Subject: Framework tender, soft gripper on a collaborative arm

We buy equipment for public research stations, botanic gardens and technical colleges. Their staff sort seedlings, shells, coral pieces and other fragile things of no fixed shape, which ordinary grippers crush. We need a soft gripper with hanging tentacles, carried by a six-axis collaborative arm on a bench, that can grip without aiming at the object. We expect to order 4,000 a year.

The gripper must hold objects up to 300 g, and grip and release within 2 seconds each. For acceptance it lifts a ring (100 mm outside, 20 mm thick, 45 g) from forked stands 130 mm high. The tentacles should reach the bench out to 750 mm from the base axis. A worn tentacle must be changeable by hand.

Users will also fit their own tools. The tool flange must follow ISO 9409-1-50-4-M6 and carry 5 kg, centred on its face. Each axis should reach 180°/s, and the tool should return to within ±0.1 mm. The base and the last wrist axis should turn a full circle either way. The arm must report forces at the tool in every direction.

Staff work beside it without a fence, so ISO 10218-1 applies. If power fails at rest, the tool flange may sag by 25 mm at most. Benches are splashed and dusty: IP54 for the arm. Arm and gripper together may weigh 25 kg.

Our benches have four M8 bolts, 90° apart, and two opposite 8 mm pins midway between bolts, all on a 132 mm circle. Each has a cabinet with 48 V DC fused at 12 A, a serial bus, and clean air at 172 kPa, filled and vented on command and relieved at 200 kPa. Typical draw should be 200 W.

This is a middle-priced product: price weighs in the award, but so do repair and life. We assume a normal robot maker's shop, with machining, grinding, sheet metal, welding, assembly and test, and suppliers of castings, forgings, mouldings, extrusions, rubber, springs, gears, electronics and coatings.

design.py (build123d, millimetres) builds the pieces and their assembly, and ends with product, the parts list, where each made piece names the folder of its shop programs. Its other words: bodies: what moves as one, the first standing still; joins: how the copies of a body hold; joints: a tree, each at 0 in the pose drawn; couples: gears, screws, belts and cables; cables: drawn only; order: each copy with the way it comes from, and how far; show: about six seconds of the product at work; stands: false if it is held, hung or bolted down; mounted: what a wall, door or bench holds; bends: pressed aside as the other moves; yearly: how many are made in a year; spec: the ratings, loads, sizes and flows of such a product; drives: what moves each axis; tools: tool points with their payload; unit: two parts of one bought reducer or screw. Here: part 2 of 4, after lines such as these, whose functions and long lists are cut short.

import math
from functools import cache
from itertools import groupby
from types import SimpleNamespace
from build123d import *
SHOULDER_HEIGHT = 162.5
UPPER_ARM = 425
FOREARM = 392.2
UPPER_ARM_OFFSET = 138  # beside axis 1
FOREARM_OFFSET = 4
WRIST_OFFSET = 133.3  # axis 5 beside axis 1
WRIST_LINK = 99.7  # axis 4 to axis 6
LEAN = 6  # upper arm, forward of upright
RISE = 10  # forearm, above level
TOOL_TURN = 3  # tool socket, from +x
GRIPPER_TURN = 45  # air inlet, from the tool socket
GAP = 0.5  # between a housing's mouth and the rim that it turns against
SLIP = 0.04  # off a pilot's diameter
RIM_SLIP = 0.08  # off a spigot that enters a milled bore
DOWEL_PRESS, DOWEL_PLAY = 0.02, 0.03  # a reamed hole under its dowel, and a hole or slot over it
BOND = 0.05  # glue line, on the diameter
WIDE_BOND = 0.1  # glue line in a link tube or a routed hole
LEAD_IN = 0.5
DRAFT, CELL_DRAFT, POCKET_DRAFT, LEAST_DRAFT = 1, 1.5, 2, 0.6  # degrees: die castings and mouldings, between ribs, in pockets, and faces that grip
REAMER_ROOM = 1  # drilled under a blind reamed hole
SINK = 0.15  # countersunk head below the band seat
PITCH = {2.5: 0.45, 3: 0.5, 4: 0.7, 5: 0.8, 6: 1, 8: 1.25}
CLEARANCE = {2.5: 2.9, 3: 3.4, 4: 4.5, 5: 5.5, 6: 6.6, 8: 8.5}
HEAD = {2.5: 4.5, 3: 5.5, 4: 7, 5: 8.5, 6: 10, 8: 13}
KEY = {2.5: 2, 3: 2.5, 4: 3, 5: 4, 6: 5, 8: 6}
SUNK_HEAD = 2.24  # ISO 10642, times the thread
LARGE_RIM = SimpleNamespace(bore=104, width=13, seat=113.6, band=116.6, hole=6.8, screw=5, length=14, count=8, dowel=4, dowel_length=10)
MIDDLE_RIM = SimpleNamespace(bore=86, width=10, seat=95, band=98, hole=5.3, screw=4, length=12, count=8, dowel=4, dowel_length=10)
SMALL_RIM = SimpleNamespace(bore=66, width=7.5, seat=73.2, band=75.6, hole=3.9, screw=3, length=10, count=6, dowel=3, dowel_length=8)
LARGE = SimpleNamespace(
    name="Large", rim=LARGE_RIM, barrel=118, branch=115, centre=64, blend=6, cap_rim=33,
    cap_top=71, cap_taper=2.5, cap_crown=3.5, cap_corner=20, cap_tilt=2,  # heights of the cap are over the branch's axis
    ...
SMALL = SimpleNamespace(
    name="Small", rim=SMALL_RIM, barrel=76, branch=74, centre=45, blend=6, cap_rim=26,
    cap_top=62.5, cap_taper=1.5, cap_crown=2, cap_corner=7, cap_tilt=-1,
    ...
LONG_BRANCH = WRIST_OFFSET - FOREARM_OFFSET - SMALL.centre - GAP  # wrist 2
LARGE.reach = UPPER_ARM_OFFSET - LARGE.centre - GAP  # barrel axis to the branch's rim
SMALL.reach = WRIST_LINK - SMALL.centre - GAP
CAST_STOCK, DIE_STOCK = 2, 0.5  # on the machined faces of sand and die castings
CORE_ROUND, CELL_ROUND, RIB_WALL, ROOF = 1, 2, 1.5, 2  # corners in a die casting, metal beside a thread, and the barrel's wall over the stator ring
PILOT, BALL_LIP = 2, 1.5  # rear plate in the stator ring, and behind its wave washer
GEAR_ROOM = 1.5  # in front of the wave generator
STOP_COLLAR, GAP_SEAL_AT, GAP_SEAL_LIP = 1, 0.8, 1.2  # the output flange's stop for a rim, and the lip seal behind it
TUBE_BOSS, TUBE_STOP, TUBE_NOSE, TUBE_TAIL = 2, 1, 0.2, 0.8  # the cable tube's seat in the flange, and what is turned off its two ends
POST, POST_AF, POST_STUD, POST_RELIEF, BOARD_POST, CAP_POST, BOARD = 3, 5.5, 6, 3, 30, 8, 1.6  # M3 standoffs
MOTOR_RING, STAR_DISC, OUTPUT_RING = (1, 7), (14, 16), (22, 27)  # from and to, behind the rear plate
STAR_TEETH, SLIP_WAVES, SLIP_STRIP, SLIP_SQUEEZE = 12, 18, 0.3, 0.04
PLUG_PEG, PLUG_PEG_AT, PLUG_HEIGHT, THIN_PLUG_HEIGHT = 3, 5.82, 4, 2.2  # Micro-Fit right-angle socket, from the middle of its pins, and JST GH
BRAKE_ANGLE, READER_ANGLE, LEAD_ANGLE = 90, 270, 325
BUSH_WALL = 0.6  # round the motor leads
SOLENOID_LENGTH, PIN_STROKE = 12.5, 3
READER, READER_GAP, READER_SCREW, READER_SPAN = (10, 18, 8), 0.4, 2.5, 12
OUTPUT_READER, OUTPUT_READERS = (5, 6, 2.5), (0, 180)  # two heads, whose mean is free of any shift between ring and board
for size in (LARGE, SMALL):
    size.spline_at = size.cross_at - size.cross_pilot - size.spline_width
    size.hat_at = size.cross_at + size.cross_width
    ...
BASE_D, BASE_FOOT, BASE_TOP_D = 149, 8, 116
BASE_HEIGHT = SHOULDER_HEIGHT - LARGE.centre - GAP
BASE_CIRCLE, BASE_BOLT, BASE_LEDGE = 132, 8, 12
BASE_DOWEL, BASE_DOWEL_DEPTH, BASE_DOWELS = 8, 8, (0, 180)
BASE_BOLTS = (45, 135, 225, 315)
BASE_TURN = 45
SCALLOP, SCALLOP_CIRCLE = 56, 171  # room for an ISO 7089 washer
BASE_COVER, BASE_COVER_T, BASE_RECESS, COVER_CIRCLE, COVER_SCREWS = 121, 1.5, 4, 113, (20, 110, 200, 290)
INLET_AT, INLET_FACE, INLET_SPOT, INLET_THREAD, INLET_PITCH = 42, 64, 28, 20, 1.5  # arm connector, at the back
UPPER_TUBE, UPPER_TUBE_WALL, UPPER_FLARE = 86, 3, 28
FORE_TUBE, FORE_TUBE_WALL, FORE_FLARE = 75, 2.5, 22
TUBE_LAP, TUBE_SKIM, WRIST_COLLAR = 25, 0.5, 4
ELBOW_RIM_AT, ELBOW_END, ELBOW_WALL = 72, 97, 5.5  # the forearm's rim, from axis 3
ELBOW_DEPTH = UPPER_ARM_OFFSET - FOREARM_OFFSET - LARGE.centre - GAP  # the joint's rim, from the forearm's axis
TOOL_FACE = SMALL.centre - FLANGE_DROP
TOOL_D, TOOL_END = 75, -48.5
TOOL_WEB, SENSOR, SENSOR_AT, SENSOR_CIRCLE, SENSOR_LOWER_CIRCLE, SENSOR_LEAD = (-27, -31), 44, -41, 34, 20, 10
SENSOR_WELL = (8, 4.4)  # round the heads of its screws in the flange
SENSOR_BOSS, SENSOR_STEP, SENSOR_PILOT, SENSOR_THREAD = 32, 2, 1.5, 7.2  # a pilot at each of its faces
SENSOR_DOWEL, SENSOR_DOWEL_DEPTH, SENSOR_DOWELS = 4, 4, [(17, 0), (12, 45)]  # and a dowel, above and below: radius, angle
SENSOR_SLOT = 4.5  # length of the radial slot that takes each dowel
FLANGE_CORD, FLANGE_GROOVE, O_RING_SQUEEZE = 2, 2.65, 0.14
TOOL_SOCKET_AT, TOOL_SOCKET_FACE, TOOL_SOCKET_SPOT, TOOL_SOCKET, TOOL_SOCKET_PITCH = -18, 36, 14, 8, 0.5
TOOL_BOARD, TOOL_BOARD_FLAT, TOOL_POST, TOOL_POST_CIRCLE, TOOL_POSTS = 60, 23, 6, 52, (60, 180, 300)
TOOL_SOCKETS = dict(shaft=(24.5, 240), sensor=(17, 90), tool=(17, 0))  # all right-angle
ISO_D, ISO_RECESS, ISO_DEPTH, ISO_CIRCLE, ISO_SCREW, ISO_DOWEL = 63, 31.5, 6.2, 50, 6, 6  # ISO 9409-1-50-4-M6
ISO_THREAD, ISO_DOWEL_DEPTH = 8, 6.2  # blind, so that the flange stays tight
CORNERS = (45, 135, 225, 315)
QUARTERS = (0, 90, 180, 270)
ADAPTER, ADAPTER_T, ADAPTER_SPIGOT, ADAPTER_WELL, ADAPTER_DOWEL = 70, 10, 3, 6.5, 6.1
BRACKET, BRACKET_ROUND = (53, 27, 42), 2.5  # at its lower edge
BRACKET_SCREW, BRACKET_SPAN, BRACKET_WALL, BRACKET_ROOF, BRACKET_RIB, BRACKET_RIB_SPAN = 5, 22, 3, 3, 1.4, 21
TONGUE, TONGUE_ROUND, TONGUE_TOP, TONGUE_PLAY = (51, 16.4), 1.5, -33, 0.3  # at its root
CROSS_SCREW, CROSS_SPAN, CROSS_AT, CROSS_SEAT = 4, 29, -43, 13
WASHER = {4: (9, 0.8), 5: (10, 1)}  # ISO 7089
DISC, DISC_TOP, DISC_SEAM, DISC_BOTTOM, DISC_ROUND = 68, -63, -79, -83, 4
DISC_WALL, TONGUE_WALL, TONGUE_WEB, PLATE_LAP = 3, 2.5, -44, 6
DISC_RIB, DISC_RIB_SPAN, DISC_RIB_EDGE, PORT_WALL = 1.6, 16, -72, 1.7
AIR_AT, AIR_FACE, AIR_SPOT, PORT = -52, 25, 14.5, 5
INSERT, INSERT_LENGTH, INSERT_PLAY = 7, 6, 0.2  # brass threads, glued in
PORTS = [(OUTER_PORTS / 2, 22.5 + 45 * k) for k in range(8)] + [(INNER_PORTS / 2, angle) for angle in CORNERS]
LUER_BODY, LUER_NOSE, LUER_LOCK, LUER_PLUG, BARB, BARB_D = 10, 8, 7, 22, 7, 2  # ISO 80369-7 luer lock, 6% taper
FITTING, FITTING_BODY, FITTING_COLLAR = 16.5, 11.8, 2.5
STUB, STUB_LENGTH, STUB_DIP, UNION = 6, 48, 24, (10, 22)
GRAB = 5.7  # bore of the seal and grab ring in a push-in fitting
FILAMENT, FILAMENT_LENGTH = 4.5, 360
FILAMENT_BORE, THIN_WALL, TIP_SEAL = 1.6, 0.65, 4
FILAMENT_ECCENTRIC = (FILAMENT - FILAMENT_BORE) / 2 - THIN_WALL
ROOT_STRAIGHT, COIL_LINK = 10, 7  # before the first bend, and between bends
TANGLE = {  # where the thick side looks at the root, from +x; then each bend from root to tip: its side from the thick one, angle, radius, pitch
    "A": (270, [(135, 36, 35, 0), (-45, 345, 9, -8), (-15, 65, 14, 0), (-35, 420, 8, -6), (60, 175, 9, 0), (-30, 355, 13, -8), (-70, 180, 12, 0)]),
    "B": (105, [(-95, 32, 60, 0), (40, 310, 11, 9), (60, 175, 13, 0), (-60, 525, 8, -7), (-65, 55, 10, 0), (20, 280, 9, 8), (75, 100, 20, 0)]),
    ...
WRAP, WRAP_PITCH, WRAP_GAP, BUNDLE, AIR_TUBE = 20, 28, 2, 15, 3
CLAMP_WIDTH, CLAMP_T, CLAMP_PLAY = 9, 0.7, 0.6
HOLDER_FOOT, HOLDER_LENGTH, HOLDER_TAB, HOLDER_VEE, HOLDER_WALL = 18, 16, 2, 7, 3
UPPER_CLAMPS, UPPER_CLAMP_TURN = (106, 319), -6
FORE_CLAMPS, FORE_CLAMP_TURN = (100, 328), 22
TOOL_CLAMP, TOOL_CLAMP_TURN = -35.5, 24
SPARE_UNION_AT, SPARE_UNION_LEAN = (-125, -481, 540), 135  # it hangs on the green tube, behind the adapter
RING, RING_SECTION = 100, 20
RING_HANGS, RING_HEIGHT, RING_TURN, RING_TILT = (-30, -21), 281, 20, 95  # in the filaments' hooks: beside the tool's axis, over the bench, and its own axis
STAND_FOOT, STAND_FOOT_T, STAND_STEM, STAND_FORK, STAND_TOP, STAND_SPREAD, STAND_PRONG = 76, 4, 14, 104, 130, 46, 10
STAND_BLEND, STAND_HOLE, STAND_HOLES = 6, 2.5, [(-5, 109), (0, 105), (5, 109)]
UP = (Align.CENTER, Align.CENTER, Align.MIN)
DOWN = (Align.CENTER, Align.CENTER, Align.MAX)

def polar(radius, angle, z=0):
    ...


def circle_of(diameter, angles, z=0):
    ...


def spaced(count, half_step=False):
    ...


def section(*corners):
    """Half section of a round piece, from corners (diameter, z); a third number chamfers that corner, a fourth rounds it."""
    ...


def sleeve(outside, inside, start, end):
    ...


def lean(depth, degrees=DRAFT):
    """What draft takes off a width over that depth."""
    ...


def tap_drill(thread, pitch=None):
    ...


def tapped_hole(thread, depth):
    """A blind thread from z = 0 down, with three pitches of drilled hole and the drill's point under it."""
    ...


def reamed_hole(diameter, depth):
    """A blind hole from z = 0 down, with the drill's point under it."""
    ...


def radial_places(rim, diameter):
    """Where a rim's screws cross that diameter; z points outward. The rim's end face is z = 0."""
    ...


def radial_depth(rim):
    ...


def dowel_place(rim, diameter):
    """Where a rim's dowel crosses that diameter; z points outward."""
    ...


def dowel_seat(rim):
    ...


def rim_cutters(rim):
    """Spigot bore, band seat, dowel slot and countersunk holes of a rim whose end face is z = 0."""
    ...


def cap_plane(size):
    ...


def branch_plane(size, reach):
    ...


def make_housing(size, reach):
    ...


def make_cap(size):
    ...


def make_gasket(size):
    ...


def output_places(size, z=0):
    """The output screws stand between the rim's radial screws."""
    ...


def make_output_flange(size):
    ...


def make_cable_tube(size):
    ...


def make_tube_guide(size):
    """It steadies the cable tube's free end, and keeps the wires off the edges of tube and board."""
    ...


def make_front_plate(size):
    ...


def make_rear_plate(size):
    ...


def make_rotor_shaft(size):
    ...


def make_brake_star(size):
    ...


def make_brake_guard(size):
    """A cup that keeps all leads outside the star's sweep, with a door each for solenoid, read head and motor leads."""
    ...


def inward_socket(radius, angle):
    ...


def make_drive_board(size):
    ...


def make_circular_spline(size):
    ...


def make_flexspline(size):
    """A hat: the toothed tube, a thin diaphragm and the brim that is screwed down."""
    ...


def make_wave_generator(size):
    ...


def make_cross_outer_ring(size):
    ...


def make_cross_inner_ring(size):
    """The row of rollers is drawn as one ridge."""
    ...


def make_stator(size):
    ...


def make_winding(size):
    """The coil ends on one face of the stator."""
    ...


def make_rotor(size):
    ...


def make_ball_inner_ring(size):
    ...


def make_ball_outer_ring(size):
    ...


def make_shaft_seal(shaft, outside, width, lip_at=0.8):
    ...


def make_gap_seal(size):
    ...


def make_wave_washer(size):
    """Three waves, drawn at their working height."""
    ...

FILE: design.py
def make_tolerance_ring(size):
    """A strip of spring steel whose waves press into the brake star's bore."""
    start, width = size.deck + MOTOR_RING[1], STAR_DISC[1] - MOTOR_RING[1] - 1
    with BuildPart() as ring:
        revolve(section((size.hub_seat, start), (size.hub_seat + 2 * SLIP_STRIP, start), (size.hub_seat + 2 * size.waves, start + 1), (size.hub_seat + 2 * size.waves, start + width - 1),
                        (size.hub_seat + 2 * SLIP_STRIP, start + width), (size.hub_seat, start + width)), Axis.Z)
        with Locations((0, 0, start)), PolarLocations(size.hub_seat / 2 + SLIP_STRIP, SLIP_WAVES):
            Box(size.waves, size.waves, width, align=(Align.MIN, Align.CENTER, Align.MIN), mode=Mode.SUBTRACT)
    return ring.part


def make_circlip(clip):
    inner, eye_at = clip.groove / 2, clip.gap / 2 + clip.eye
    with BuildPart() as ring:
        with BuildSketch():
            with Locations((0, 0.2 * clip.back)):
                Circle(inner + 0.8 * clip.back)
            Rectangle(2 * (eye_at + clip.eye), inner + clip.lug, align=(Align.CENTER, Align.MAX))
            Circle(inner + clip.lug, mode=Mode.INTERSECT)
            Circle(inner, mode=Mode.SUBTRACT)
            Rectangle(clip.gap, inner + 2 * clip.lug, align=(Align.CENTER, Align.MAX), mode=Mode.SUBTRACT)
            with Locations(*[(side * eye_at, -math.sqrt((inner + clip.lug / 2) ** 2 - eye_at**2)) for side in (-1, 1)]):
                Circle(clip.eye / 2, mode=Mode.SUBTRACT)
        extrude(amount=clip.thick)
    return ring.part


def make_lead_bush(size):
    outside, bore, length = size.lead_hole - BOND, size.lead_hole - 2 * BUSH_WALL, size.plate + PILOT
    with BuildPart() as bush:
        revolve(section((bore, -length), (outside, -length, 0.3), (outside, 0), (outside + 2, 0), (outside + 2, 1), (bore, 1, 0, LEAD_IN)), Axis.Z)
    return bush.part


def make_o_ring(root, cord):
    """It lies in the middle of its gap, squeezed from both sides."""
    with BuildPart() as ring:
        Torus((root + cord * (1 - O_RING_SQUEEZE)) / 2, cord / 2)
    return ring.part


def make_encoder_ring(size, bore, span):
    with BuildPart() as ring:
        revolve(section((bore, size.deck + span[0], 0.2), (size.encoder, size.deck + span[0], 0.3), (size.encoder, size.deck + span[1], 0.3), (bore, size.deck + span[1])), Axis.Z)
    return ring.part


def make_motor_reader():
    with BuildPart() as reader:
        Box(*READER, align=UP)
        with Locations((1, -READER_SPAN / 2, 0), (1, READER_SPAN / 2, 0)):
            Hole(CLEARANCE[READER_SCREW] / 2)
    return reader.part


def make_output_reader():
    with BuildPart() as reader:
        Box(*OUTPUT_READER, align=DOWN)
    return reader.part


def make_solenoid(size):
    """A steel body that guides the pin up to the star, screwed into the rear plate."""
    guide, room, floor = size.pin + 0.05, size.pin + 2.1, SOLENOID_LENGTH - 6 - PIN_STROKE
    with BuildPart() as coil:
        revolve(section((0, -size.stud_length), (size.stud, -size.stud_length, LEAD_IN), (size.stud, 0), (size.solenoid, 0), (size.solenoid, SOLENOID_LENGTH, LEAD_IN), (guide, SOLENOID_LENGTH),
                        (guide, SOLENOID_LENGTH - 2), (room, SOLENOID_LENGTH - 2), (room, floor), (0, floor)), Axis.Z)
    return coil.part


def make_brake_pin(size):
    """Drawn pulled in, as while the arm runs; the spring inside the unit throws it out."""
    foot, neck = SOLENOID_LENGTH - 6 - PIN_STROKE, SOLENOID_LENGTH - 2 - PIN_STROKE
    with BuildPart() as pin:
        revolve(section((0, foot), (size.pin + 2, foot), (size.pin + 2, neck), (size.pin, neck), (size.pin, STAR_DISC[0] - 0.7, 0.3), (0, STAR_DISC[0] - 0.7)), Axis.Z)
    return pin.part


# ================================================================ standard fasteners
@cache
def make_cap_screw(thread, length):
    with BuildPart() as screw:
        revolve(section((0, -length), (thread, -length, 0.1 * thread), (thread, 0), (HEAD[thread], 0), (HEAD[thread], thread, 0.1 * thread), (0, thread)), Axis.Z)
        with BuildSketch(Plane.XY.offset(thread)):
            RegularPolygon(KEY[thread] / 2, 6, major_radius=False)
        extrude(amount=-0.55 * thread, mode=Mode.SUBTRACT)
    return screw.part


@cache
def make_sunk_screw(thread, length):
    with BuildPart() as screw:
        revolve(section((0, -length), (thread, -length, 0.1 * thread), (thread, (1 - SUNK_HEAD) * thread / 2), (SUNK_HEAD * thread, 0), (0, 0)), Axis.Z)
        with BuildSketch():
            RegularPolygon(0.3 * thread + 0.05, 6, major_radius=False)
        extrude(amount=-0.44 * thread, mode=Mode.SUBTRACT)
    return screw.part


@cache
def make_button_screw(length):
    with BuildPart() as screw:
        revolve(section((0, -length), (POST, -length, 0.3), (POST, 0), (5.7, 0), (5.7, 0.3), (4.6, 1.1), (2.6, 1.65), (0, 1.65)), Axis.Z)
        with BuildSketch(Plane.XY.offset(1.65)):
            RegularPolygon(1, 6, major_radius=False)
        extrude(amount=-1.1, mode=Mode.SUBTRACT)
    return screw.part


def standoff_thread(length):
    return min(POST_STUD, length - 1.5)


@cache
def make_standoff(length):
    with BuildPart() as post:
        Cylinder(0.59 * POST_AF, length, align=UP)
        chamfer(post.edges().filter_by(GeomType.CIRCLE), 0.08 * POST_AF)
        with BuildSketch():
            RegularPolygon(POST_AF / 2, 6, major_radius=False, rotation=30)
        extrude(amount=length, mode=Mode.INTERSECT)
        with Locations((0, 0, length)):
            Cylinder(POST / 2, standoff_thread(length), align=DOWN, mode=Mode.SUBTRACT)
        Cylinder(POST / 2 - 0.65 * PITCH[POST], 1.5 * PITCH[POST], align=DOWN)  # undercut
        with Locations((0, 0, -1.5 * PITCH[POST])):
            Cylinder(POST / 2, POST_STUD - 1.5 * PITCH[POST], align=DOWN)
        chamfer(post.edges().group_by(Axis.Z)[0], 0.6 * PITCH[POST])
    return post.part


def make_cross_nut():
    with BuildPart() as nut:
        with BuildSketch():
            RegularPolygon(3.5, 6, major_radius=False)
            Circle(CROSS_SCREW / 2, mode=Mode.SUBTRACT)
        extrude(amount=3.2)
        revolve(section((CROSS_SCREW, 3.2), (6.6, 3.2), (6.6, 5, 0.5), (CROSS_SCREW, 5)), Axis.Z)
    return nut.part


def make_washer(screw):
    outside, thick = WASHER[screw]
    with BuildPart() as washer:
        revolve(sleeve(outside, screw + 0.3, 0, thick), Axis.Z)
    return washer.part


@cache
def make_dowel(diameter, length):
    with BuildPart() as pin:
        revolve(section((0, 0), (diameter, 0, diameter / 12), (diameter, length, diameter / 12), (0, length)), Axis.Z)
    return pin.part


# ================================================================ base and links
def base_section():
    rim = LARGE_RIM
    return section((BASE_COVER + 1, 0), (BASE_D, 0, LEAD_IN), (BASE_D, BASE_FOOT), (BASE_TOP_D, BASE_HEIGHT - rim.width), (rim.seat, BASE_HEIGHT - rim.width), (rim.seat, BASE_HEIGHT),
                   (rim.bore, BASE_HEIGHT, LEAD_IN), (rim.bore, BASE_HEIGHT - rim.width - 4), (rim.bore + 2, BASE_HEIGHT - rim.width - 6), (rim.bore + 2, BASE_RECESS), (BASE_COVER + 1, BASE_RECESS))


def inlet_plane():
    return Plane((0, INLET_FACE, INLET_AT), x_dir=(1, 0, 0), z_dir=(0, 1, 0))


def make_base():
    with BuildPart() as base:
        revolve(base_section(), Axis.Z)
        add([Pos(0, 0, BASE_HEIGHT) * hole for hole in rim_cutters(LARGE_RIM)[2:]], mode=Mode.SUBTRACT)
        with Locations(*circle_of(SCALLOP_CIRCLE, BASE_BOLTS, BASE_LEDGE)):
            Cylinder(SCALLOP / 2, BASE_HEIGHT, align=UP, mode=Mode.SUBTRACT)
        with Locations(*circle_of(BASE_CIRCLE, BASE_BOLTS, BASE_LEDGE)):
            Hole(CLEARANCE[BASE_BOLT] / 2, BASE_LEDGE)
        with Locations(*circle_of(BASE_CIRCLE, BASE_DOWELS)):
            Cylinder(BASE_DOWEL / 2, BASE_DOWEL_DEPTH, align=UP, mode=Mode.SUBTRACT)
            Cylinder(BASE_DOWEL / 2 - 0.1, BASE_DOWEL_DEPTH + REAMER_ROOM, align=UP, mode=Mode.SUBTRACT)
        with Locations(*[Location(at, (180, 0, 0)) for at in circle_of(COVER_CIRCLE, COVER_SCREWS, BASE_RECESS)]):
            add(tapped_hole(POST, POST_STUD + 2), mode=Mode.SUBTRACT)
        with Locations(inlet_plane()):
            Cylinder(INLET_SPOT / 2, 20, align=UP, mode=Mode.SUBTRACT)
            Hole(INLET_THREAD / 2, 20)
    return base.part


def make_base_cover():
    with BuildPart() as cover:
        Cylinder(BASE_COVER / 2, BASE_COVER_T, align=UP)
        with Locations(*circle_of(COVER_CIRCLE, COVER_SCREWS)):
            Hole(CLEARANCE[POST] / 2)
    return cover.part


def make_arm_connector():
    with BuildPart() as plug:
        revolve(section((0, -12), (INLET_THREAD, -12, LEAD_IN), (INLET_THREAD, 0), (23, 0), (23, 22, LEAD_IN), (19, 22), (19, 10), (0, 10)), Axis.Z)
        with BuildSketch():
            RegularPolygon(12, 6, major_radius=False)
        extrude(amount=5)
        with Locations((0, 0, 10)), PolarLocations(5.5, 6):
            Cylinder(1, 9, align=UP)
    return plug.part


def tube_seat(tube, wall):
    return tube - 2 * wall + 2 * TUBE_SKIM


def tube_flange_section(rim, collar, tube, wall, flare):
    """Spigot for the rim below z = 0, the flare above it, and the lap that is bonded into the tube."""
    spigot, lap, bore = rim.bore - RIM_SLIP, tube_seat(tube, wall) - WIDE_BOND, tube_seat(tube, wall) - 6
    mouth = spigot - 2 * (radial_depth(rim) - PITCH[rim.screw])
    outside = [(collar, 0), (collar, 2), (tube, 0.75 * flare, 0, flare / 2), (tube, flare)] if collar > tube else [(tube, 0), (tube, flare)]
    inside = [(bore, flare / 2), (mouth, 0)] if mouth > bore else [(bore, flare + 6), (mouth, flare)]
    return section((mouth, -rim.width), (spigot, -rim.width, LEAD_IN), (spigot, 0), *outside, (lap, flare), (lap, flare + TUBE_LAP, 1), (bore, flare + TUBE_LAP), *inside)


UPPER_FLANGE = (LARGE_RIM, LARGE.branch, UPPER_TUBE, UPPER_TUBE_WALL, UPPER_FLARE)
ELBOW_FLANGE = (MIDDLE_RIM, ELBOW_END, FORE_TUBE, FORE_TUBE_WALL, FORE_FLARE)
WRIST_FLANGE = (SMALL_RIM, FORE_TUBE, FORE_TUBE, FORE_TUBE_WALL, WRIST_COLLAR)


def make_tube_flange(rim, collar, tube, wall, flare):
    with BuildPart() as flange:
        revolve(tube_flange_section(rim, collar, tube, wall, flare), Axis.Z)
        with Locations(*radial_places(rim, rim.bore)):
            Hole(rim.screw / 2, radial_depth(rim) + 1)
        with Locations(dowel_place(rim, rim.bore)):
            Hole((rim.dowel - DOWEL_PRESS) / 2, radial_depth(rim) + 1)
    return flange.part


def link_tube_section(tube, wall, length):
    seat, bore, lap = tube_seat(tube, wall), tube - 2 * wall, TUBE_LAP + 1
    return section((seat, 0, LEAD_IN), (tube, 0), (tube, length), (seat, length, LEAD_IN), (seat, length - lap), (bore, length - lap - 1), (bore, lap + 1), (seat, lap))


def make_link_tube(tube, wall, length):
    with BuildPart() as link:
        revolve(link_tube_section(tube, wall, length), Axis.Z)
    return link.part


def elbow_planes():
    """End faces at the joint and at the forearm; the forearm runs along x, axis 3 along z."""
    return Plane((0, 0, -ELBOW_DEPTH), x_dir=(1, 0, 0), z_dir=(0, 0, -1)), Plane((ELBOW_RIM_AT, 0, 0), x_dir=(0, 0, 1), z_dir=(1, 0, 0))


def elbow_body(wall=0, past=0):
    """The tapering bend between two straight rims; with a wall, its cast hollow."""
    across, deep, steps = ELBOW_RIM_AT - MIDDLE_RIM.width - 1, ELBOW_DEPTH - LARGE_RIM.width - 1, 8
    wide, narrow = LARGE.branch / 2 - wall, ELBOW_END / 2 - wall
    with BuildPart() as body:
        for k in range(steps + 1):
            turn, part = math.pi / 2 * k / steps, (1 - math.cos(math.pi * k / steps)) / 2
            radius = across + (deep - across) * part
            with BuildSketch(Plane((across - radius * math.cos(turn), 0, radius * math.sin(turn) - deep), x_dir=(0, 1, 0), z_dir=(math.sin(turn), 0, math.cos(turn)))):
                Circle(wide + (narrow - wide) * part)
        loft()
        for plane, rim, radius in zip(elbow_planes(), (LARGE_RIM, MIDDLE_RIM), (wide, narrow)):
            with BuildSketch(Plane(plane.offset(-rim.width - 1).origin, x_dir=(0, 1, 0), z_dir=plane.z_dir)):
                Circle(radius)
            extrude(amount=rim.width + 1 + past)
    return body.part


def make_elbow():
    with BuildPart() as elbow:
        add(elbow_body())
        add(elbow_body(ELBOW_WALL + CAST_STOCK, 5), mode=Mode.SUBTRACT)
        for plane, rim in zip(elbow_planes(), (LARGE_RIM, MIDDLE_RIM)):
            for cutter in rim_cutters(rim):
                add(plane * cutter, mode=Mode.SUBTRACT)
    return elbow.part


# ================================================================ tool end
def tool_housing_section():
    rim, skirt, pilot = SMALL_RIM, ISO_D + 1, TOOL_WEB[1] - SENSOR_PILOT
    return section((rim.bore, -GAP, LEAD_IN), (rim.seat, -GAP), (rim.seat, -GAP - rim.width), (TOOL_D, -GAP - rim.width), (TOOL_D, TOOL_END, 2), (skirt, TOOL_END, LEAD_IN), (skirt, pilot),
                   (SENSOR, pilot, 0.3), (SENSOR, TOOL_WEB[1]), (SENSOR_LEAD + 2, TOOL_WEB[1]), (SENSOR_LEAD + 2, TOOL_WEB[0]), (rim.bore, TOOL_WEB[0]))


def tool_socket_plane():
    return Plane((TOOL_SOCKET_FACE, 0, TOOL_SOCKET_AT), x_dir=(0, 0, 1), z_dir=(1, 0, 0))


def make_tool_housing():
    with BuildPart() as housing:
        revolve(tool_housing_section(), Axis.Z)
        add([Pos(0, 0, -GAP) * hole for hole in rim_cutters(SMALL_RIM)[2:]], mode=Mode.SUBTRACT)
        with Locations(*circle_of(SENSOR_CIRCLE, CORNERS, TOOL_WEB[0])):
            Hole(CLEARANCE[4] / 2, 5)
        with Locations(polar(*SENSOR_DOWELS[0], TOOL_WEB[0])):
            Hole((SENSOR_DOWEL - DOWEL_PRESS) / 2, 5)
        with Locations(*circle_of(TOOL_POST_CIRCLE, TOOL_POSTS, TOOL_WEB[0])):
            Hole(POST / 2, 7)
        with Locations(tool_socket_plane()):
            Cylinder(TOOL_SOCKET_SPOT / 2, 5, align=UP, mode=Mode.SUBTRACT)
            Hole(TOOL_SOCKET / 2, 6)
    return housing.part


def sensor_dowel_places():
    """At the sensor's two faces. The dowels are pressed into housing and flange and slide into the sensor, which a press would overload."""
    return [Rot(0, 0, angle) * Pos(radius, 0, face) for (radius, angle), face in zip(SENSOR_DOWELS, (TOOL_WEB[1], SENSOR_AT))]


def make_force_sensor():
    """The pilots centre it; the dowels, in radial slots, only clock it."""
    body, boss, step = SENSOR - SLIP, SENSOR_BOSS - SLIP, SENSOR_AT + SENSOR_STEP
    with BuildPart() as sensor:
        revolve(section((0, TOOL_WEB[1]), (body, TOOL_WEB[1], LEAD_IN), (body, step), (boss, step), (boss, SENSOR_AT, 0.3), (0, SENSOR_AT)), Axis.Z)
        with Locations(*circle_of(SENSOR_CIRCLE, CORNERS, TOOL_WEB[1])):
            Hole(2, SENSOR_THREAD)
        with Locations(*circle_of(SENSOR_LOWER_CIRCLE, QUARTERS, SENSOR_AT)):
            Cylinder(2, SENSOR_THREAD + 1, align=UP, mode=Mode.SUBTRACT)
        with BuildSketch(*sensor_dowel_places()):
            SlotOverall(SENSOR_SLOT, SENSOR_DOWEL + DOWEL_PLAY)
        extrude(amount=SENSOR_DOWEL_DEPTH + GAP, both=True, mode=Mode.SUBTRACT)
    return sensor.part


def tool_flange_section():
    back = SENSOR_AT + SENSOR_PILOT
    return section((0, SENSOR_AT), (SENSOR_BOSS, SENSOR_AT), (SENSOR_BOSS, back, 0.3), (ISO_D, back, 0.3), (ISO_D, TOOL_FACE, LEAD_IN), (ISO_RECESS, TOOL_FACE, LEAD_IN),
                   (ISO_RECESS, TOOL_FACE + ISO_DEPTH), (0, TOOL_FACE + ISO_DEPTH))


def flange_groove():
    return ISO_D + 1 - 2 * FLANGE_CORD * (1 - O_RING_SQUEEZE), (SENSOR_AT + TOOL_END) / 2


def make_tool_flange():
    root, middle = flange_groove()
    with BuildPart() as flange:
        revolve(tool_flange_section(), Axis.Z)
        revolve(sleeve(ISO_D + 1, root, middle - FLANGE_GROOVE / 2, middle + FLANGE_GROOVE / 2), Axis.Z, mode=Mode.SUBTRACT)
        with Locations(*[Location(at, (180, 0, 0)) for at in circle_of(ISO_CIRCLE, CORNERS, TOOL_FACE)]):
            add(tapped_hole(ISO_SCREW, ISO_THREAD), mode=Mode.SUBTRACT)
        with Locations(polar(ISO_CIRCLE / 2, 0, TOOL_FACE)):
            Cylinder(ISO_DOWEL / 2, ISO_DOWEL_DEPTH, align=UP, mode=Mode.SUBTRACT)
            Cylinder(ISO_DOWEL / 2 - 0.1, ISO_DOWEL_DEPTH + REAMER_ROOM, align=UP, mode=Mode.SUBTRACT)
        with Locations(*[Location(at, (180, 0, 0)) for at in circle_of(SENSOR_LOWER_CIRCLE, QUARTERS, TOOL_FACE + ISO_DEPTH)]):
            CounterBoreHole(CLEARANCE[4] / 2, SENSOR_WELL[0] / 2, SENSOR_WELL[1])
        with Locations(polar(*SENSOR_DOWELS[1], SENSOR_AT)):
            add(reamed_hole(SENSOR_DOWEL - DOWEL_PRESS, SENSOR_DOWEL_DEPTH + GAP), mode=Mode.SUBTRACT)
    return flange.part


def make_tool_socket():
    with BuildPart() as socket:
        revolve(section((0, -7), (TOOL_SOCKET, -7), (TOOL_SOCKET, 0), (11, 0), (11, 2), (9, 2), (9, 3), (10, 3), (10, 8, 1), (0, 8)), Axis.Z)
    return socket.part


def tool_board_outline():
    with BuildSketch() as outline:
        Circle(TOOL_BOARD / 2)
        split(bisect_by=Plane.YZ.offset(TOOL_BOARD_FLAT), keep=Keep.BOTTOM)
        Circle(SENSOR_LEAD / 2, mode=Mode.SUBTRACT)
    return outline.sketch


def make_tool_board():
    with BuildPart() as board:
        extrude(tool_board_outline(), amount=BOARD)
        with Locations(*circle_of(TOOL_POST_CIRCLE, TOOL_POSTS)):
            Hole((POST + 0.2) / 2)
        with Locations(inward_socket(*TOOL_SOCKETS["shaft"]) * Pos(PLUG_PEG_AT, 0)):
            Hole(PLUG_PEG / 2)
    return board.part


# ================================================================ gripper
def adapter_section():
    return section((0, ADAPTER_SPIGOT), (ISO_RECESS - SLIP, ADAPTER_SPIGOT, LEAD_IN), (ISO_RECESS - SLIP, 0), (ADAPTER, 0, LEAD_IN), (ADAPTER, -ADAPTER_T, 1), (0, -ADAPTER_T))


def make_adapter():
    with BuildPart() as adapter:
        revolve(adapter_section(), Axis.Z)
        with Locations(*[Location(at, (180, 0, 0)) for at in circle_of(ISO_CIRCLE, QUARTERS, -ADAPTER_T)]):
            CounterBoreHole(CLEARANCE[ISO_SCREW] / 2, (HEAD[ISO_SCREW] + 1) / 2, ADAPTER_WELL)
        with Locations(polar(ISO_CIRCLE / 2, -GRIPPER_TURN)):
            Hole(ADAPTER_DOWEL / 2)
        with Locations(*circle_of(BRACKET_SPAN, (0, 180))):
            Hole(BRACKET_SCREW / 2)
    return adapter.part


def cross_places(y):
    return [Location((side * CROSS_SPAN / 2, y, CROSS_AT), (-90, 0, 0)) for side in (-1, 1)]


def make_bracket():
    """A shell, open below; the end walls and a pair of ribs beside each cross screw bear on the manifold's tongue."""
    (length, width, height), bottom = BRACKET, -ADAPTER_T - BRACKET[2]
    gap = TONGUE[1] - lean(bottom - DISC_TOP) + TONGUE_PLAY
    with BuildPart() as bracket:
        with BuildSketch(Plane.XY.offset(bottom)):
            RectangleRounded(length, width, BRACKET_ROUND)
        extrude(amount=height, taper=DRAFT)
        with BuildSketch(Plane.XY.offset(bottom)):
            RectangleRounded(length - 2 * BRACKET_WALL, width - 2 * BRACKET_WALL, BRACKET_WALL / 2)
            with GridLocations(BRACKET_RIB_SPAN, gap + 2 * BRACKET_WALL, 2, 2):
                Rectangle(BRACKET_RIB, 2 * BRACKET_WALL, mode=Mode.SUBTRACT)
        extrude(amount=height - BRACKET_ROOF, taper=DRAFT, mode=Mode.SUBTRACT)
        fillet(bracket.edges().group_by(Axis.Z)[-2], BRACKET_WALL / 4)
        with BuildSketch(Plane.YZ), Locations((0, bottom)):
            Trapezoid(gap, TONGUE_TOP - bottom, 90 - DRAFT, align=(Align.CENTER, Align.MIN))
        extrude(amount=length, both=True, mode=Mode.SUBTRACT)
        with Locations(*circle_of(BRACKET_SPAN, (0, 180), -ADAPTER_T)):
            Hole(CLEARANCE[BRACKET_SCREW] / 2, BRACKET_ROOF)
        with Locations(Rot(), Rot(0, 0, 180)), Locations(*cross_places(CROSS_SEAT + 1)):
            CounterBoreHole(CLEARANCE[CROSS_SCREW] / 2, (WASHER[CROSS_SCREW][0] + 1) / 2, 1, CROSS_SEAT)
    return bracket.part


def air_plane():
    return Plane((AIR_FACE, 0, AIR_AT), x_dir=(0, 0, 1), z_dir=(1, 0, 0))


def port_hole():
    """An insert's seat from z = 0 down, and the air way under it."""
    seat, bore, past = INSERT + INSERT_PLAY, tap_drill(PORT), PORT_WALL + 1
    with BuildPart() as hole:
        revolve(section((0, 0), (seat, 0), (seat - lean(INSERT_LENGTH, LEAST_DRAFT), -INSERT_LENGTH), (bore, -INSERT_LENGTH), (bore - lean(past), -INSERT_LENGTH - past), (0, -INSERT_LENGTH - past)), Axis.Z)
    return hole.part


def bays(outline, top):
    """What the manifold's two ribs leave of a room, from their lower edge up."""
    with BuildPart() as room:
        with BuildSketch(Plane.XY.offset(DISC_RIB_EDGE)):
            add(outline)
            with GridLocations(DISC_RIB_SPAN, 0, 2, 1):
                Rectangle(DISC_RIB, DISC, mode=Mode.SUBTRACT)
        extrude(amount=top - DISC_RIB_EDGE, taper=DRAFT)
        fillet(room.edges() - room.edges().group_by(Axis.Z)[0], TONGUE_ROUND)
    return room.part


def plenum():
    """The air room in disc and tongue. Two ribs tie its walls, and the inlet's boss shortens the last bay."""
    inside, roof, web = DISC - 2 * DISC_WALL, DISC_TOP - DISC_WALL, TONGUE_WEB - TONGUE_WALL
    length, width = [side - 2 * TONGUE_WALL + lean(roof - DISC_RIB_EDGE) for side in TONGUE]
    upper, boss = inside - 2 * GAP, length / 2 - AIR_FACE + INSERT_LENGTH + PORT_WALL
    rooms = [bays(Rot(0, 0, math.degrees(math.acos(DISC_RIB_SPAN / upper))) * Face(Wire.make_circle(upper / 2)), roof),
             bays(Face.make_rect(length, width), AIR_AT - INSERT / 2 - PORT_WALL), bays(Pos(-boss / 2, 0) * Face.make_rect(length - boss, width), web)]
    with BuildPart() as room:
        revolve(section((0, DISC_SEAM), (inside, DISC_SEAM), (inside - lean(DISC_RIB_EDGE - DISC_SEAM), DISC_RIB_EDGE), (0, DISC_RIB_EDGE)), Axis.Z)
        add(rooms)
    return room.part


def tongue_pocket():
    """The tongue is cored out from above, round a boss for each cross screw."""
    length, width = [side - lean(TONGUE_TOP - DISC_TOP) - 2 * TONGUE_WALL for side in TONGUE]
    boss = CLEARANCE[CROSS_SCREW] + 2 * PORT_WALL
    with BuildPart() as pocket:
        with BuildSketch(Plane((0, 0, TONGUE_TOP), x_dir=(1, 0, 0), z_dir=(0, 0, -1))):
            RectangleRounded(length, width, TONGUE_ROUND)
        extrude(amount=TONGUE_TOP - TONGUE_WEB, taper=DRAFT)
        fillet(pocket.edges().group_by(Axis.Z)[0], CORE_ROUND)
        with BuildSketch(Plane.XZ), Locations((0, CROSS_AT - TONGUE_WALL / 2)), GridLocations(CROSS_SPAN, 0, 2, 1):
            SlotCenterToCenter(TONGUE_WALL, boss, rotation=90)
        extrude(amount=width, both=True, mode=Mode.SUBTRACT)
    return pocket.part


def make_manifold():
    """One inlet feeds the plenum over the twelve ports."""
    with BuildPart() as manifold:
        revolve(section((0, DISC_TOP), (DISC - lean(DISC_TOP - DISC_SEAM), DISC_TOP, 0, DISC_ROUND), (DISC, DISC_SEAM), (0, DISC_SEAM)), Axis.Z)
        with BuildSketch(Plane.XY.offset(DISC_TOP)):
            RectangleRounded(*TONGUE, TONGUE_ROUND)
        extrude(amount=TONGUE_TOP - DISC_TOP, taper=DRAFT)
        fillet(manifold.faces().filter_by(Plane.XY).sort_by(Axis.Z)[1].inner_wires()[0].edges(), CORE_ROUND)
        add([plenum(), tongue_pocket()], mode=Mode.SUBTRACT)
        with Locations(*cross_places(0)):
            Cone(CLEARANCE[CROSS_SCREW] / 2, (CLEARANCE[CROSS_SCREW] + lean(TONGUE[1], LEAST_DRAFT)) / 2, TONGUE[1], mode=Mode.SUBTRACT)
        with Locations(air_plane()):
            Cylinder(AIR_SPOT / 2, TONGUE_WALL, align=UP, mode=Mode.SUBTRACT)
            add(port_hole(), mode=Mode.SUBTRACT)
    return manifold.part


def make_port_plate():
    """The manifold's floor, bonded in over its lap: 172 kPa put 520 N on it, or 0.5 MPa on the glue."""
    lap, top, boss = DISC - 2 * DISC_WALL - WIDE_BOND, DISC_SEAM + PLATE_LAP, INSERT + INSERT_PLAY + 2 * PORT_WALL
    with BuildPart() as plate:
        revolve(section((0, DISC_BOTTOM), (DISC - lean(DISC_SEAM - DISC_BOTTOM), DISC_BOTTOM, 0, DISC_ROUND / 2), (DISC, DISC_SEAM), (lap, DISC_SEAM), (lap - lean(PLATE_LAP), top, LEAD_IN),
                        (lap - 2 * TONGUE_WALL + lean(PLATE_LAP), top), (lap - 2 * TONGUE_WALL, DISC_SEAM, 0, CORE_ROUND), (0, DISC_SEAM)), Axis.Z)
        with Locations(*[polar(*port, DISC_BOTTOM + PORT_WALL) for port in PORTS]):
            Cone((boss + lean(INSERT_LENGTH)) / 2, boss / 2, INSERT_LENGTH, align=UP)
        with Locations(*[Location(polar(*port, DISC_BOTTOM), (180, 0, 0)) for port in PORTS]):
            add(port_hole(), mode=Mode.SUBTRACT)
    return plate.part


def make_port_insert():
    with BuildPart() as insert:
        revolve(section((PORT, 0), (INSERT, 0), (INSERT, INSERT_LENGTH, 0.3), (PORT, INSERT_LENGTH)), Axis.Z)
    return insert.part


def make_luer_socket():
    nose = -LUER_BODY - LUER_NOSE
    with BuildPart() as socket:
        revolve(section((2.5, 5), (PORT, 5, 0.4), (PORT, 0), (9.5, 0), (9.5, -LUER_BODY, 1), (LUER_LOCK, -LUER_BODY), (LUER_LOCK, nose), (4.3, nose), (3.82, nose + 8), (2.5, nose + 8)), Axis.Z)
        with Locations((0, 0, -1)), PolarLocations(4.75, 12):  # knurl
            Box(0.6, 0.8, LUER_BODY - 3, align=DOWN, mode=Mode.SUBTRACT)
    return socket.part


def make_luer_plug():
    nose, mouth = -LUER_BODY - LUER_NOSE, -LUER_BODY - 1
    with BuildPart() as plug:
        revolve(section((1.1, nose + 7), (3.88, nose + 7), (4.33, nose - GAP), (LUER_LOCK, nose - GAP), (LUER_LOCK, mouth), (10.5, mouth, LEAD_IN), (10.5, nose - 2), (7, -LUER_PLUG),
                        (BARB_D - 0.3, -LUER_PLUG), (BARB_D - 0.3, -LUER_PLUG - BARB + 3), (BARB_D, -LUER_PLUG - BARB + 3), (FILAMENT_BORE - 0.1, -LUER_PLUG - BARB), (1.1, -LUER_PLUG - BARB)), Axis.Z)
    return plug.part


def make_binding():
    with BuildPart() as twine:
        revolve(section((FILAMENT - 0.1, 0), (7, 0), (5.6, -4), (FILAMENT - 0.1, -4)), Axis.Z)
    return twine.part

def filament_straights(bends):
    """Before each bend, and what is left for the tip."""
    straights = [ROOT_STRAIGHT] + [COIL_LINK] * (len(bends) - 1)
    coiled = sum(math.hypot(2 * math.pi * radius, pitch) * angle / 360 for _, angle, radius, pitch in bends)
    return [*straights, round(FILAMENT_LENGTH - sum(straights) - coiled)]


def filament_places(bends):
    """Where each straight begins, and the tip: z runs along the filament, x to its thick side. The root's bore lies on the origin."""
    places, straights = [Location((FILAMENT_ECCENTRIC, 0, 0), (180, 0, 0))], filament_straights(bends)
    for straight, (side, angle, radius, pitch) in zip(straights, bends):
        places.append(places[-1] * Pos(0, 0, straight) * Rot(0, 0, side) * Pos(radius, pitch * angle / 360) * Rot(0, angle, 0) * Pos(-radius, 0) * Rot(0, 0, -side))
    return [*places, places[-1] * Pos(0, 0, straights[-1])]


def bend_hub(start, side, radius):
    """z is the axis of a bend that begins at start."""
    return start * Rot(0, 0, side) * Plane((radius, 0, 0), x_dir=(-1, 0, 0), z_dir=(0, 1, 0)).location


def make_filament(letter):
    _, bends = TANGLE[letter]
    with BuildSketch() as wall:
        Circle(FILAMENT / 2)
        with Locations((-FILAMENT_ECCENTRIC, 0)):
            Circle(FILAMENT_BORE / 2, mode=Mode.SUBTRACT)
    places, straights = filament_places(bends), filament_straights(bends)
    with BuildPart() as filament:
        for place, straight, (side, angle, radius, pitch) in zip(places, straights, bends):
            extrude(place * wall.sketch, amount=straight)
            start = place * Pos(0, 0, straight)
            hub = bend_hub(start, side, radius)
            if pitch:
                coil = Edge.make_helix(abs(pitch), abs(pitch) * angle / 360, radius, lefthand=pitch < 0)
                sweep(start * wall.sketch, hub * Rot(180 * (pitch < 0), 0, 0) * coil, is_frenet=True)
            else:
                revolve(start * wall.sketch, hub.z_axis, angle)
        extrude(places[-2] * wall.sketch, amount=straights[-1])
    return filament.part


def make_tip_seal():
    with BuildPart() as seal:
        Cylinder(FILAMENT_BORE / 2, TIP_SEAL, align=UP)
    return seal.part


def make_air_fitting():
    with BuildPart() as fitting:
        revolve(section((2.5, -4), (PORT, -4), (PORT, 0), (FITTING_BODY, 0), (FITTING_BODY, FITTING, 0.6), (STUB + 2, FITTING), (STUB + 2, FITTING - 3.5), (STUB + 3, FITTING - 3.5),
                        (STUB + 3, FITTING - 6), (STUB, FITTING - 6), (GRAB, FITTING - 7), (GRAB, 5), (STUB, 4), (STUB, 2), (2.5, 2)), Axis.Z)
        with BuildSketch():
            RegularPolygon(6, 6, major_radius=False)
            Circle(FITTING_BODY / 2 - 1, mode=Mode.SUBTRACT)
        extrude(amount=4)
    return fitting.part


def make_release_collar():
    top = FITTING + FITTING_COLLAR
    with BuildPart() as collar:
        revolve(section((STUB + 0.2, FITTING - 4.5), (STUB + 2.8, FITTING - 4.5), (STUB + 2.8, FITTING - 3.5), (STUB + 1.9, FITTING - 3.5), (STUB + 1.9, FITTING + 1.1),
                        (STUB + 4, FITTING + 1.1), (STUB + 4, top, 0.3), (STUB + 0.2, top)), Axis.Z)
    return collar.part


def stub_path():
    """The short supply tube leaves its fitting along z and sags a little."""
    with BuildLine(Plane.XZ) as path:
        seated = Line((0, 2), (0, FITTING + FITTING_COLLAR))
        sag = JernArc(seated @ 1, (0, 1), STUB_LENGTH / math.radians(STUB_DIP), STUB_DIP)
        Line(sag @ 1, sag @ 1 + (sag % 1) * 8)
    return path.wire()


def make_stub():
    with BuildPart() as tube:
        with BuildSketch(Plane.XY.offset(2)):
            Circle(STUB / 2)
            Circle(STUB / 2 - 1, mode=Mode.SUBTRACT)
        sweep(path=stub_path())
    return tube.part


def make_union():
    outside, length = UNION
    with BuildPart() as union:
        revolve(section((STUB, -8), (outside, -8, 1), (outside, length - 12), (outside - 2, length - 8, 1), (AIR_TUBE, length - 8), (AIR_TUBE, 4), (2, 4), (2, 0), (STUB, 0),
                        (GRAB, -1), (GRAB, -7)), Axis.Z)
    return union.part


# ================================================================ holders of the air bundle; x points away from the link, z along it
def holder_lift(diameter):
    """From the link's axis to the root of the holder's vee."""
    return diameter / 2 / math.cos(math.radians(HOLDER_VEE))


def band_slot(past=0):
    """The hose clamp's way through a holder, over its tab; it widens toward +y."""
    with BuildPart() as slot:
        for along in (0, HOLDER_FOOT + 2 + past):
            with BuildSketch(Plane.XZ.offset(HOLDER_FOOT / 2 + 1 - along)), Locations((HOLDER_TAB, 0)):
                Rectangle(CLAMP_T + CLAMP_PLAY + lean(along, LEAST_DRAFT), CLAMP_WIDTH + CLAMP_PLAY + lean(along, LEAST_DRAFT), align=(Align.MIN, Align.CENTER))
        loft()
    return slot.part


def make_holder(holder):
    toe, half = -HOLDER_FOOT / 2 * math.tan(math.radians(HOLDER_VEE)), HOLDER_LENGTH / 2
    with BuildPart() as clip:
        with BuildSketch():
            Polygon((0, 0), (toe, -HOLDER_FOOT / 2), (HOLDER_TAB + 3, -HOLDER_FOOT / 2), (holder.height, -holder.eye / 2), (holder.height, holder.eye / 2), (HOLDER_TAB + 3, HOLDER_FOOT / 2), (toe, HOLDER_FOOT / 2), align=None)
            with Locations((holder.height, 0)):
                Circle(holder.eye / 2 + HOLDER_WALL)
                Circle(holder.eye / 2, mode=Mode.SUBTRACT)
                if holder.slit:
                    Rectangle(holder.eye, holder.slit, align=(Align.MIN, Align.CENTER), mode=Mode.SUBTRACT)
                    Polygon((holder.eye / 8, 0), (holder.eye, -0.875 * holder.eye), (holder.eye, 0.875 * holder.eye), align=None, mode=Mode.SUBTRACT)  # lead-in
        extrude(amount=half)
        draft(clip.faces().filter_by(Plane.XY, reverse=True), Plane.XY, LEAST_DRAFT)
        mirror(about=Plane.XY)
        add(band_slot(), mode=Mode.SUBTRACT)
    return clip.part


def clamp_outline(diameter, offset):
    """The band runs round the link and over the holder's tab."""
    radius, tab, half = diameter / 2 + offset, holder_lift(diameter) + HOLDER_TAB + offset, HOLDER_FOOT / 2 + offset / 4
    leave = polar(radius, math.degrees(math.atan2(half, tab) + math.acos(radius / math.hypot(tab, half))))[:2]
    with BuildSketch() as outline:
        with BuildLine():
            Polyline((leave[0], -leave[1]), (tab, -half), (tab, half), leave)
            ThreePointArc(leave, (-radius, 0), (leave[0], -leave[1]))
        make_face()
    return outline.sketch


def make_hose_clamp(diameter, worm_angle):
    with BuildPart() as clamp:
        extrude(clamp_outline(diameter, CLAMP_T), amount=CLAMP_WIDTH / 2, both=True)
        with Locations(Rot(0, 0, worm_angle) * Pos(diameter / 2 + 4, 0, 0) * Rot(90, 0, 0)):
            Cylinder(4.5, 14)
            Cylinder(3.5, 13, align=UP)
        extrude(clamp_outline(diameter, 0), amount=CLAMP_WIDTH, both=True, mode=Mode.SUBTRACT)
    return clamp.part


# ================================================================ test props
def make_ring():
    with BuildPart() as ring:
        Torus((RING - RING_SECTION) / 2, RING_SECTION / 2)
    return ring.part


def make_stand():
    half, stem = STAND_SPREAD / 2, STAND_STEM / 2
    with BuildPart() as stand:
        Cylinder(STAND_FOOT / 2, STAND_FOOT_T, align=UP)
        Cylinder(stem, STAND_FORK, align=UP)
        fillet(stand.edges().filter_by(GeomType.CIRCLE).group_by(Axis.Z)[1].sort_by(SortBy.RADIUS)[0], STAND_BLEND)
        with BuildSketch(Plane.XZ):
            Polygon((-stem + 2, STAND_FORK - 8), (stem - 2, STAND_FORK - 8), (half + 1, STAND_TOP - 2), (half - 2, STAND_TOP), (0, STAND_FORK + 8), (-half + 2, STAND_TOP), (-half - 1, STAND_TOP - 2), align=None)
        extrude(amount=STAND_PRONG / 2 - 0.5, both=True)
        with Locations(*[Location((x, 0, z), (90, 0, 0)) for x, z in STAND_HOLES]):
            Hole(STAND_HOLE / 2)
    return stand.part


def frame(origin, z, x):
    return Plane(origin, x_dir=x, z_dir=z).location


X, Y, Z = Vector(1, 0, 0), Vector(0, 1, 0), Vector(0, 0, 1)
ALONG_UPPER = Z.rotate(Axis.X, LEAN)
ALONG_FORE = (-Y).rotate(Axis.X, -RISE)
AT_BASE = Z * SHOULDER_HEIGHT
AT_SHOULDER = AT_BASE - X * UPPER_ARM_OFFSET
AT_ELBOW = AT_SHOULDER + ALONG_UPPER * UPPER_ARM
AT_BEND = AT_ELBOW + X * (UPPER_ARM_OFFSET - FOREARM_OFFSET)
AT_WRIST_1 = AT_BEND + ALONG_FORE * FOREARM
AT_WRIST_2 = AT_WRIST_1 - X * (WRIST_OFFSET - FOREARM_OFFSET)
AT_WRIST_3 = AT_WRIST_2 - Y * WRIST_LINK

SIZES = {"Large": LARGE, "Small": SMALL}
JOINT_SIZES = [LARGE] * 3 + [SMALL] * 3
REACHES = [LARGE.reach] * 3 + [SMALL.reach, LONG_BRANCH, SMALL.reach]
HOUSINGS = [frame(at - z * size.centre, z, x) for size, (at, z, x) in zip(JOINT_SIZES, [
    (AT_BASE, Z, -X), (AT_SHOULDER, -X, ALONG_UPPER), (AT_ELBOW, -X, -ALONG_UPPER), (AT_WRIST_1, X, -ALONG_FORE), (AT_WRIST_2, Y, X), (AT_WRIST_3, Z, Y)])]
BRANCHES = [place * branch_plane(size, reach).location for place, size, reach in zip(HOUSINGS, JOINT_SIZES, REACHES)]
BASE_PLACE = Rot(0, 0, BASE_TURN)
ELBOW_PLACE = frame(AT_BEND, X, ALONG_FORE)
ELBOW_JOINT_RIM, ELBOW_FORE_RIM = [ELBOW_PLACE * plane.location for plane in elbow_planes()]
TOOL_PLACE = Pos(AT_WRIST_3 - Z * SMALL.centre) * Rot(0, 0, TOOL_TURN)
JOINT_RIMS = [BASE_PLACE * Pos(0, 0, BASE_HEIGHT), BRANCHES[0], ELBOW_JOINT_RIM, BRANCHES[4], BRANCHES[5], TOOL_PLACE * Pos(0, 0, -GAP)]
OUTPUTS = [rim * Pos(0, 0, GAP) for rim in JOINT_RIMS]
LARGE_RIMS, SMALL_RIMS = [*JOINT_RIMS[:3], *BRANCHES[1:3]], [*JOINT_RIMS[3:], BRANCHES[3]]
LARGE_HOUSINGS, SMALL_HOUSINGS, LARGE_OUTPUTS, SMALL_OUTPUTS = HOUSINGS[:3], HOUSINGS[3:], OUTPUTS[:3], OUTPUTS[3:]
GRIPPER_PLACE = TOOL_PLACE * Pos(0, 0, TOOL_FACE) * Rot(0, 0, GRIPPER_TURN)
AIR_PLACE = GRIPPER_PLACE * air_plane().location
UNION_PLACE = AIR_PLACE * Plane(stub_path() @ 1, z_dir=stub_path() % 1).location
SPARE_UNION_PLACE = Pos(SPARE_UNION_AT) * Rot(0, SPARE_UNION_LEAN, 0)
PORT_PLACES = [GRIPPER_PLACE * Pos(polar(*port, DISC_BOTTOM)) for port in PORTS]
ROOTS = {letter: Pos(place.position - Z * LUER_PLUG) * Rot(0, 0, spin) for place, (letter, (spin, _)) in zip(PORT_PLACES, TANGLE.items())}
TIPS = [ROOTS[letter] * filament_places(bends)[-1] for letter, (_, bends) in TANGLE.items()]
RING_PLACE = Pos(AT_WRIST_3.X, AT_WRIST_3.Y) * Pos(*RING_HANGS, RING_HEIGHT) * Rot(0, 0, RING_TURN) * Rot(0, RING_TILT, 0)
UPPER_CLAMP_PLACES = [frame(AT_SHOULDER + ALONG_UPPER * at, ALONG_UPPER, X) * Rot(0, 0, UPPER_CLAMP_TURN - 90) for at in UPPER_CLAMPS]
FORE_CLAMP_PLACES = [frame(AT_BEND + ALONG_FORE * at, ALONG_FORE, X) * Rot(0, 0, FORE_CLAMP_TURN - 90) for at in FORE_CLAMPS]
TOOL_CLAMP_PLACE = TOOL_PLACE * Pos(0, 0, TOOL_CLAMP) * Rot(0, 0, TOOL_CLAMP_TURN)
WRAP_HOLDERS = [place * Pos(holder_lift(tube), 0, 0) for places, tube in ((UPPER_CLAMP_PLACES, UPPER_TUBE), (FORE_CLAMP_PLACES, FORE_TUBE)) for place in places]
TUBE_HOLDER_PLACE = TOOL_CLAMP_PLACE * Pos(holder_lift(TOOL_D), 0, 0)


def placed(piece, frames, spots=(Location(),)):
    """A copy at each spot of each frame."""
    return [place * spot * piece for place in frames for spot in spots]


def level(z):
    return [Pos(0, 0, z)]


def ring_of(diameter, angles, z, flipped=False):
    return [Location(at, (180 * flipped, 0, 0)) for at in circle_of(diameter, angles, z)]


def both_balls(size):
    return [*level(size.front_ball), *level(size.rear_ball)]


def both_windings(size):
    return [Pos(0, 0, size.stack_at) * Rot(180, 0, 0), *level(size.stack_at + size.stack)]


def rim_screws(rim, frames):
    return placed(make_sunk_screw(rim.screw, rim.length), frames, radial_places(rim, rim.seat - 2 * SINK))


def rim_dowels(rim, frames):
    return placed(make_dowel(rim.dowel, rim.dowel_length), frames, [dowel_seat(rim)])


def gap_seal_spot(size):
    return [Location((0, 0, GAP_SEAL_AT + size.gap_seal_width), (180, 0, 0))]


def in_joints(piece, spots):
    """A piece that all six joints share, at the spots that their size gives."""
    return [place * spot * piece for place, size in zip(HOUSINGS, JOINT_SIZES) for spot in spots(size)]


def brake_spot(size):
    return ring_of(size.pin_circle, [BRAKE_ANGLE], size.deck)


if __name__ == "__main__":
    assembly = Compound(children=[
        BASE_PLACE * make_base(),  # Base-1
        BASE_PLACE * Pos(0, 0, BASE_RECESS - BASE_COVER_T) * make_base_cover(),  # Base cover-1
        *placed(make_button_screw(8), [BASE_PLACE], ring_of(COVER_CIRCLE, COVER_SCREWS, BASE_RECESS - BASE_COVER_T, True)),  # Cover screw
        BASE_PLACE * inlet_plane().location * make_arm_connector(),  # Arm connector-1

        *placed(make_housing(LARGE, LARGE.reach), LARGE_HOUSINGS),  # Large housing
        *placed(make_cap(LARGE), LARGE_HOUSINGS),  # Large cap
        *placed(make_gasket(LARGE), LARGE_HOUSINGS, [cap_plane(LARGE).location]),  # Large gasket
        *placed(make_output_flange(LARGE), LARGE_OUTPUTS),  # Large output flange
        *placed(make_gap_seal(LARGE), LARGE_HOUSINGS, gap_seal_spot(LARGE)),  # Large gap seal
        *placed(make_cable_tube(LARGE), LARGE_OUTPUTS),  # Large cable tube
        *placed(make_shaft_seal(LARGE.hub_seat, LARGE.nose_seal, LARGE.seal_width), LARGE_OUTPUTS, [Location((0, 0, LARGE.spline_at - GEAR_ROOM), (180, 0, 0))]),  # Large nose seal
        *placed(make_cap_screw(LARGE.screw, LARGE.output_length), LARGE_OUTPUTS, [Location(at, (180, 0, 0)) for at in output_places(LARGE, LARGE.output_seat)]),  # Large output screw
        *placed(make_circular_spline(LARGE), LARGE_OUTPUTS),  # Large circular spline
        *placed(make_flexspline(LARGE), LARGE_HOUSINGS),  # Large flexspline
        *placed(make_wave_generator(LARGE), LARGE_HOUSINGS),  # Large wave generator
        *placed(make_cross_inner_ring(LARGE), LARGE_OUTPUTS),  # Large output bearing inner
        *placed(make_cross_outer_ring(LARGE), LARGE_HOUSINGS),  # Large output bearing outer
        *placed(make_cap_screw(LARGE.screw, LARGE.gear_length), LARGE_HOUSINGS, ring_of(LARGE.gear_circle, spaced(LARGE.gear_count, True), LARGE.cross_at, True)),  # Large gear screw
        *placed(make_front_plate(LARGE), LARGE_HOUSINGS),  # Large front plate
        *placed(make_shaft_seal(LARGE.ball_bore, LARGE.seal, LARGE.seal_width), LARGE_HOUSINGS, level(LARGE.seal_at)),  # Large shaft seal
        *placed(make_stator(LARGE), LARGE_HOUSINGS),  # Large stator
        *placed(make_winding(LARGE), LARGE_HOUSINGS, both_windings(LARGE)),  # Large winding
        *placed(make_rotor(LARGE), LARGE_HOUSINGS),  # Large rotor
        *placed(make_rotor_shaft(LARGE), LARGE_HOUSINGS),  # Large rotor shaft
        *placed(make_ball_inner_ring(LARGE), LARGE_HOUSINGS, both_balls(LARGE)),  # Large rotor bearing inner
        *placed(make_ball_outer_ring(LARGE), LARGE_HOUSINGS, both_balls(LARGE)),  # Large rotor bearing outer
        *placed(make_circlip(LARGE.ball_clip), LARGE_HOUSINGS, level(LARGE.front_ball - LARGE.ball_clip.thick)),  # Large bearing circlip
        *placed(make_wave_washer(LARGE), LARGE_HOUSINGS, level(LARGE.rear_ball + LARGE.ball_width)),  # Large wave washer
        *placed(make_rear_plate(LARGE), LARGE_HOUSINGS),  # Large rear plate
        *placed(make_lead_bush(LARGE), LARGE_HOUSINGS, ring_of(LARGE.lead_circle, [LEAD_ANGLE], LARGE.deck)),  # Large lead bush
        *placed(make_encoder_ring(LARGE, LARGE.hub_seat, MOTOR_RING), LARGE_HOUSINGS),  # Large motor encoder ring
        *placed(make_tolerance_ring(LARGE), LARGE_HOUSINGS),  # Large tolerance ring
        *placed(make_brake_star(LARGE), LARGE_HOUSINGS),  # Large brake star
        *placed(make_circlip(LARGE.circlip), LARGE_HOUSINGS, level(LARGE.deck + STAR_DISC[1])),  # Large circlip
        *placed(make_solenoid(LARGE), LARGE_HOUSINGS, brake_spot(LARGE)),  # Large brake solenoid
        *placed(make_brake_pin(LARGE), LARGE_HOUSINGS, brake_spot(LARGE)),  # Large brake pin
        *placed(make_brake_guard(LARGE), LARGE_HOUSINGS, level(LARGE.deck)),  # Large brake guard
        *placed(make_encoder_ring(LARGE, LARGE.tube - TUBE_TAIL, OUTPUT_RING), LARGE_OUTPUTS),  # Large output encoder ring
        *placed(make_drive_board(LARGE), LARGE_HOUSINGS, level(LARGE.board_at)),  # Large drive board
        *placed(make_tube_guide(LARGE), LARGE_HOUSINGS),  # Large tube guide

        *placed(make_housing(SMALL, SMALL.reach), SMALL_HOUSINGS[::2]),  # Small housing
        HOUSINGS[4] * make_housing(SMALL, LONG_BRANCH),  # Long housing-1
        *placed(make_cap(SMALL), SMALL_HOUSINGS),  # Small cap
        *placed(make_gasket(SMALL), SMALL_HOUSINGS, [cap_plane(SMALL).location]),  # Small gasket
        *placed(make_output_flange(SMALL), SMALL_OUTPUTS),  # Small output flange
        *placed(make_gap_seal(SMALL), SMALL_HOUSINGS, gap_seal_spot(SMALL)),  # Small gap seal
        *placed(make_cable_tube(SMALL), SMALL_OUTPUTS),  # Small cable tube
        *placed(make_shaft_seal(SMALL.hub_seat, SMALL.nose_seal, SMALL.seal_width), SMALL_OUTPUTS, [Location((0, 0, SMALL.spline_at - GEAR_ROOM), (180, 0, 0))]),  # Small nose seal
        *placed(make_cap_screw(SMALL.screw, SMALL.output_length), SMALL_OUTPUTS, [Location(at, (180, 0, 0)) for at in output_places(SMALL, SMALL.output_seat)]),  # Small output screw
        *placed(make_circular_spline(SMALL), SMALL_OUTPUTS),  # Small circular spline
        *placed(make_flexspline(SMALL), SMALL_HOUSINGS),  # Small flexspline
        *placed(make_wave_generator(SMALL), SMALL_HOUSINGS),  # Small wave generator
        *placed(make_cross_inner_ring(SMALL), SMALL_OUTPUTS),  # Small output bearing inner
        *placed(make_cross_outer_ring(SMALL), SMALL_HOUSINGS),  # Small output bearing outer
        *placed(make_cap_screw(SMALL.screw, SMALL.gear_length), SMALL_HOUSINGS, ring_of(SMALL.gear_circle, spaced(SMALL.gear_count, True), SMALL.cross_at, True)),  # Small gear screw
        *placed(make_front_plate(SMALL), SMALL_HOUSINGS),  # Small front plate
        *placed(make_shaft_seal(SMALL.ball_bore, SMALL.seal, SMALL.seal_width), SMALL_HOUSINGS, level(SMALL.seal_at)),  # Small shaft seal
        *placed(make_stator(SMALL), SMALL_HOUSINGS),  # Small stator
        *placed(make_winding(SMALL), SMALL_HOUSINGS, both_windings(SMALL)),  # Small winding
        *placed(make_rotor(SMALL), SMALL_HOUSINGS),  # Small rotor
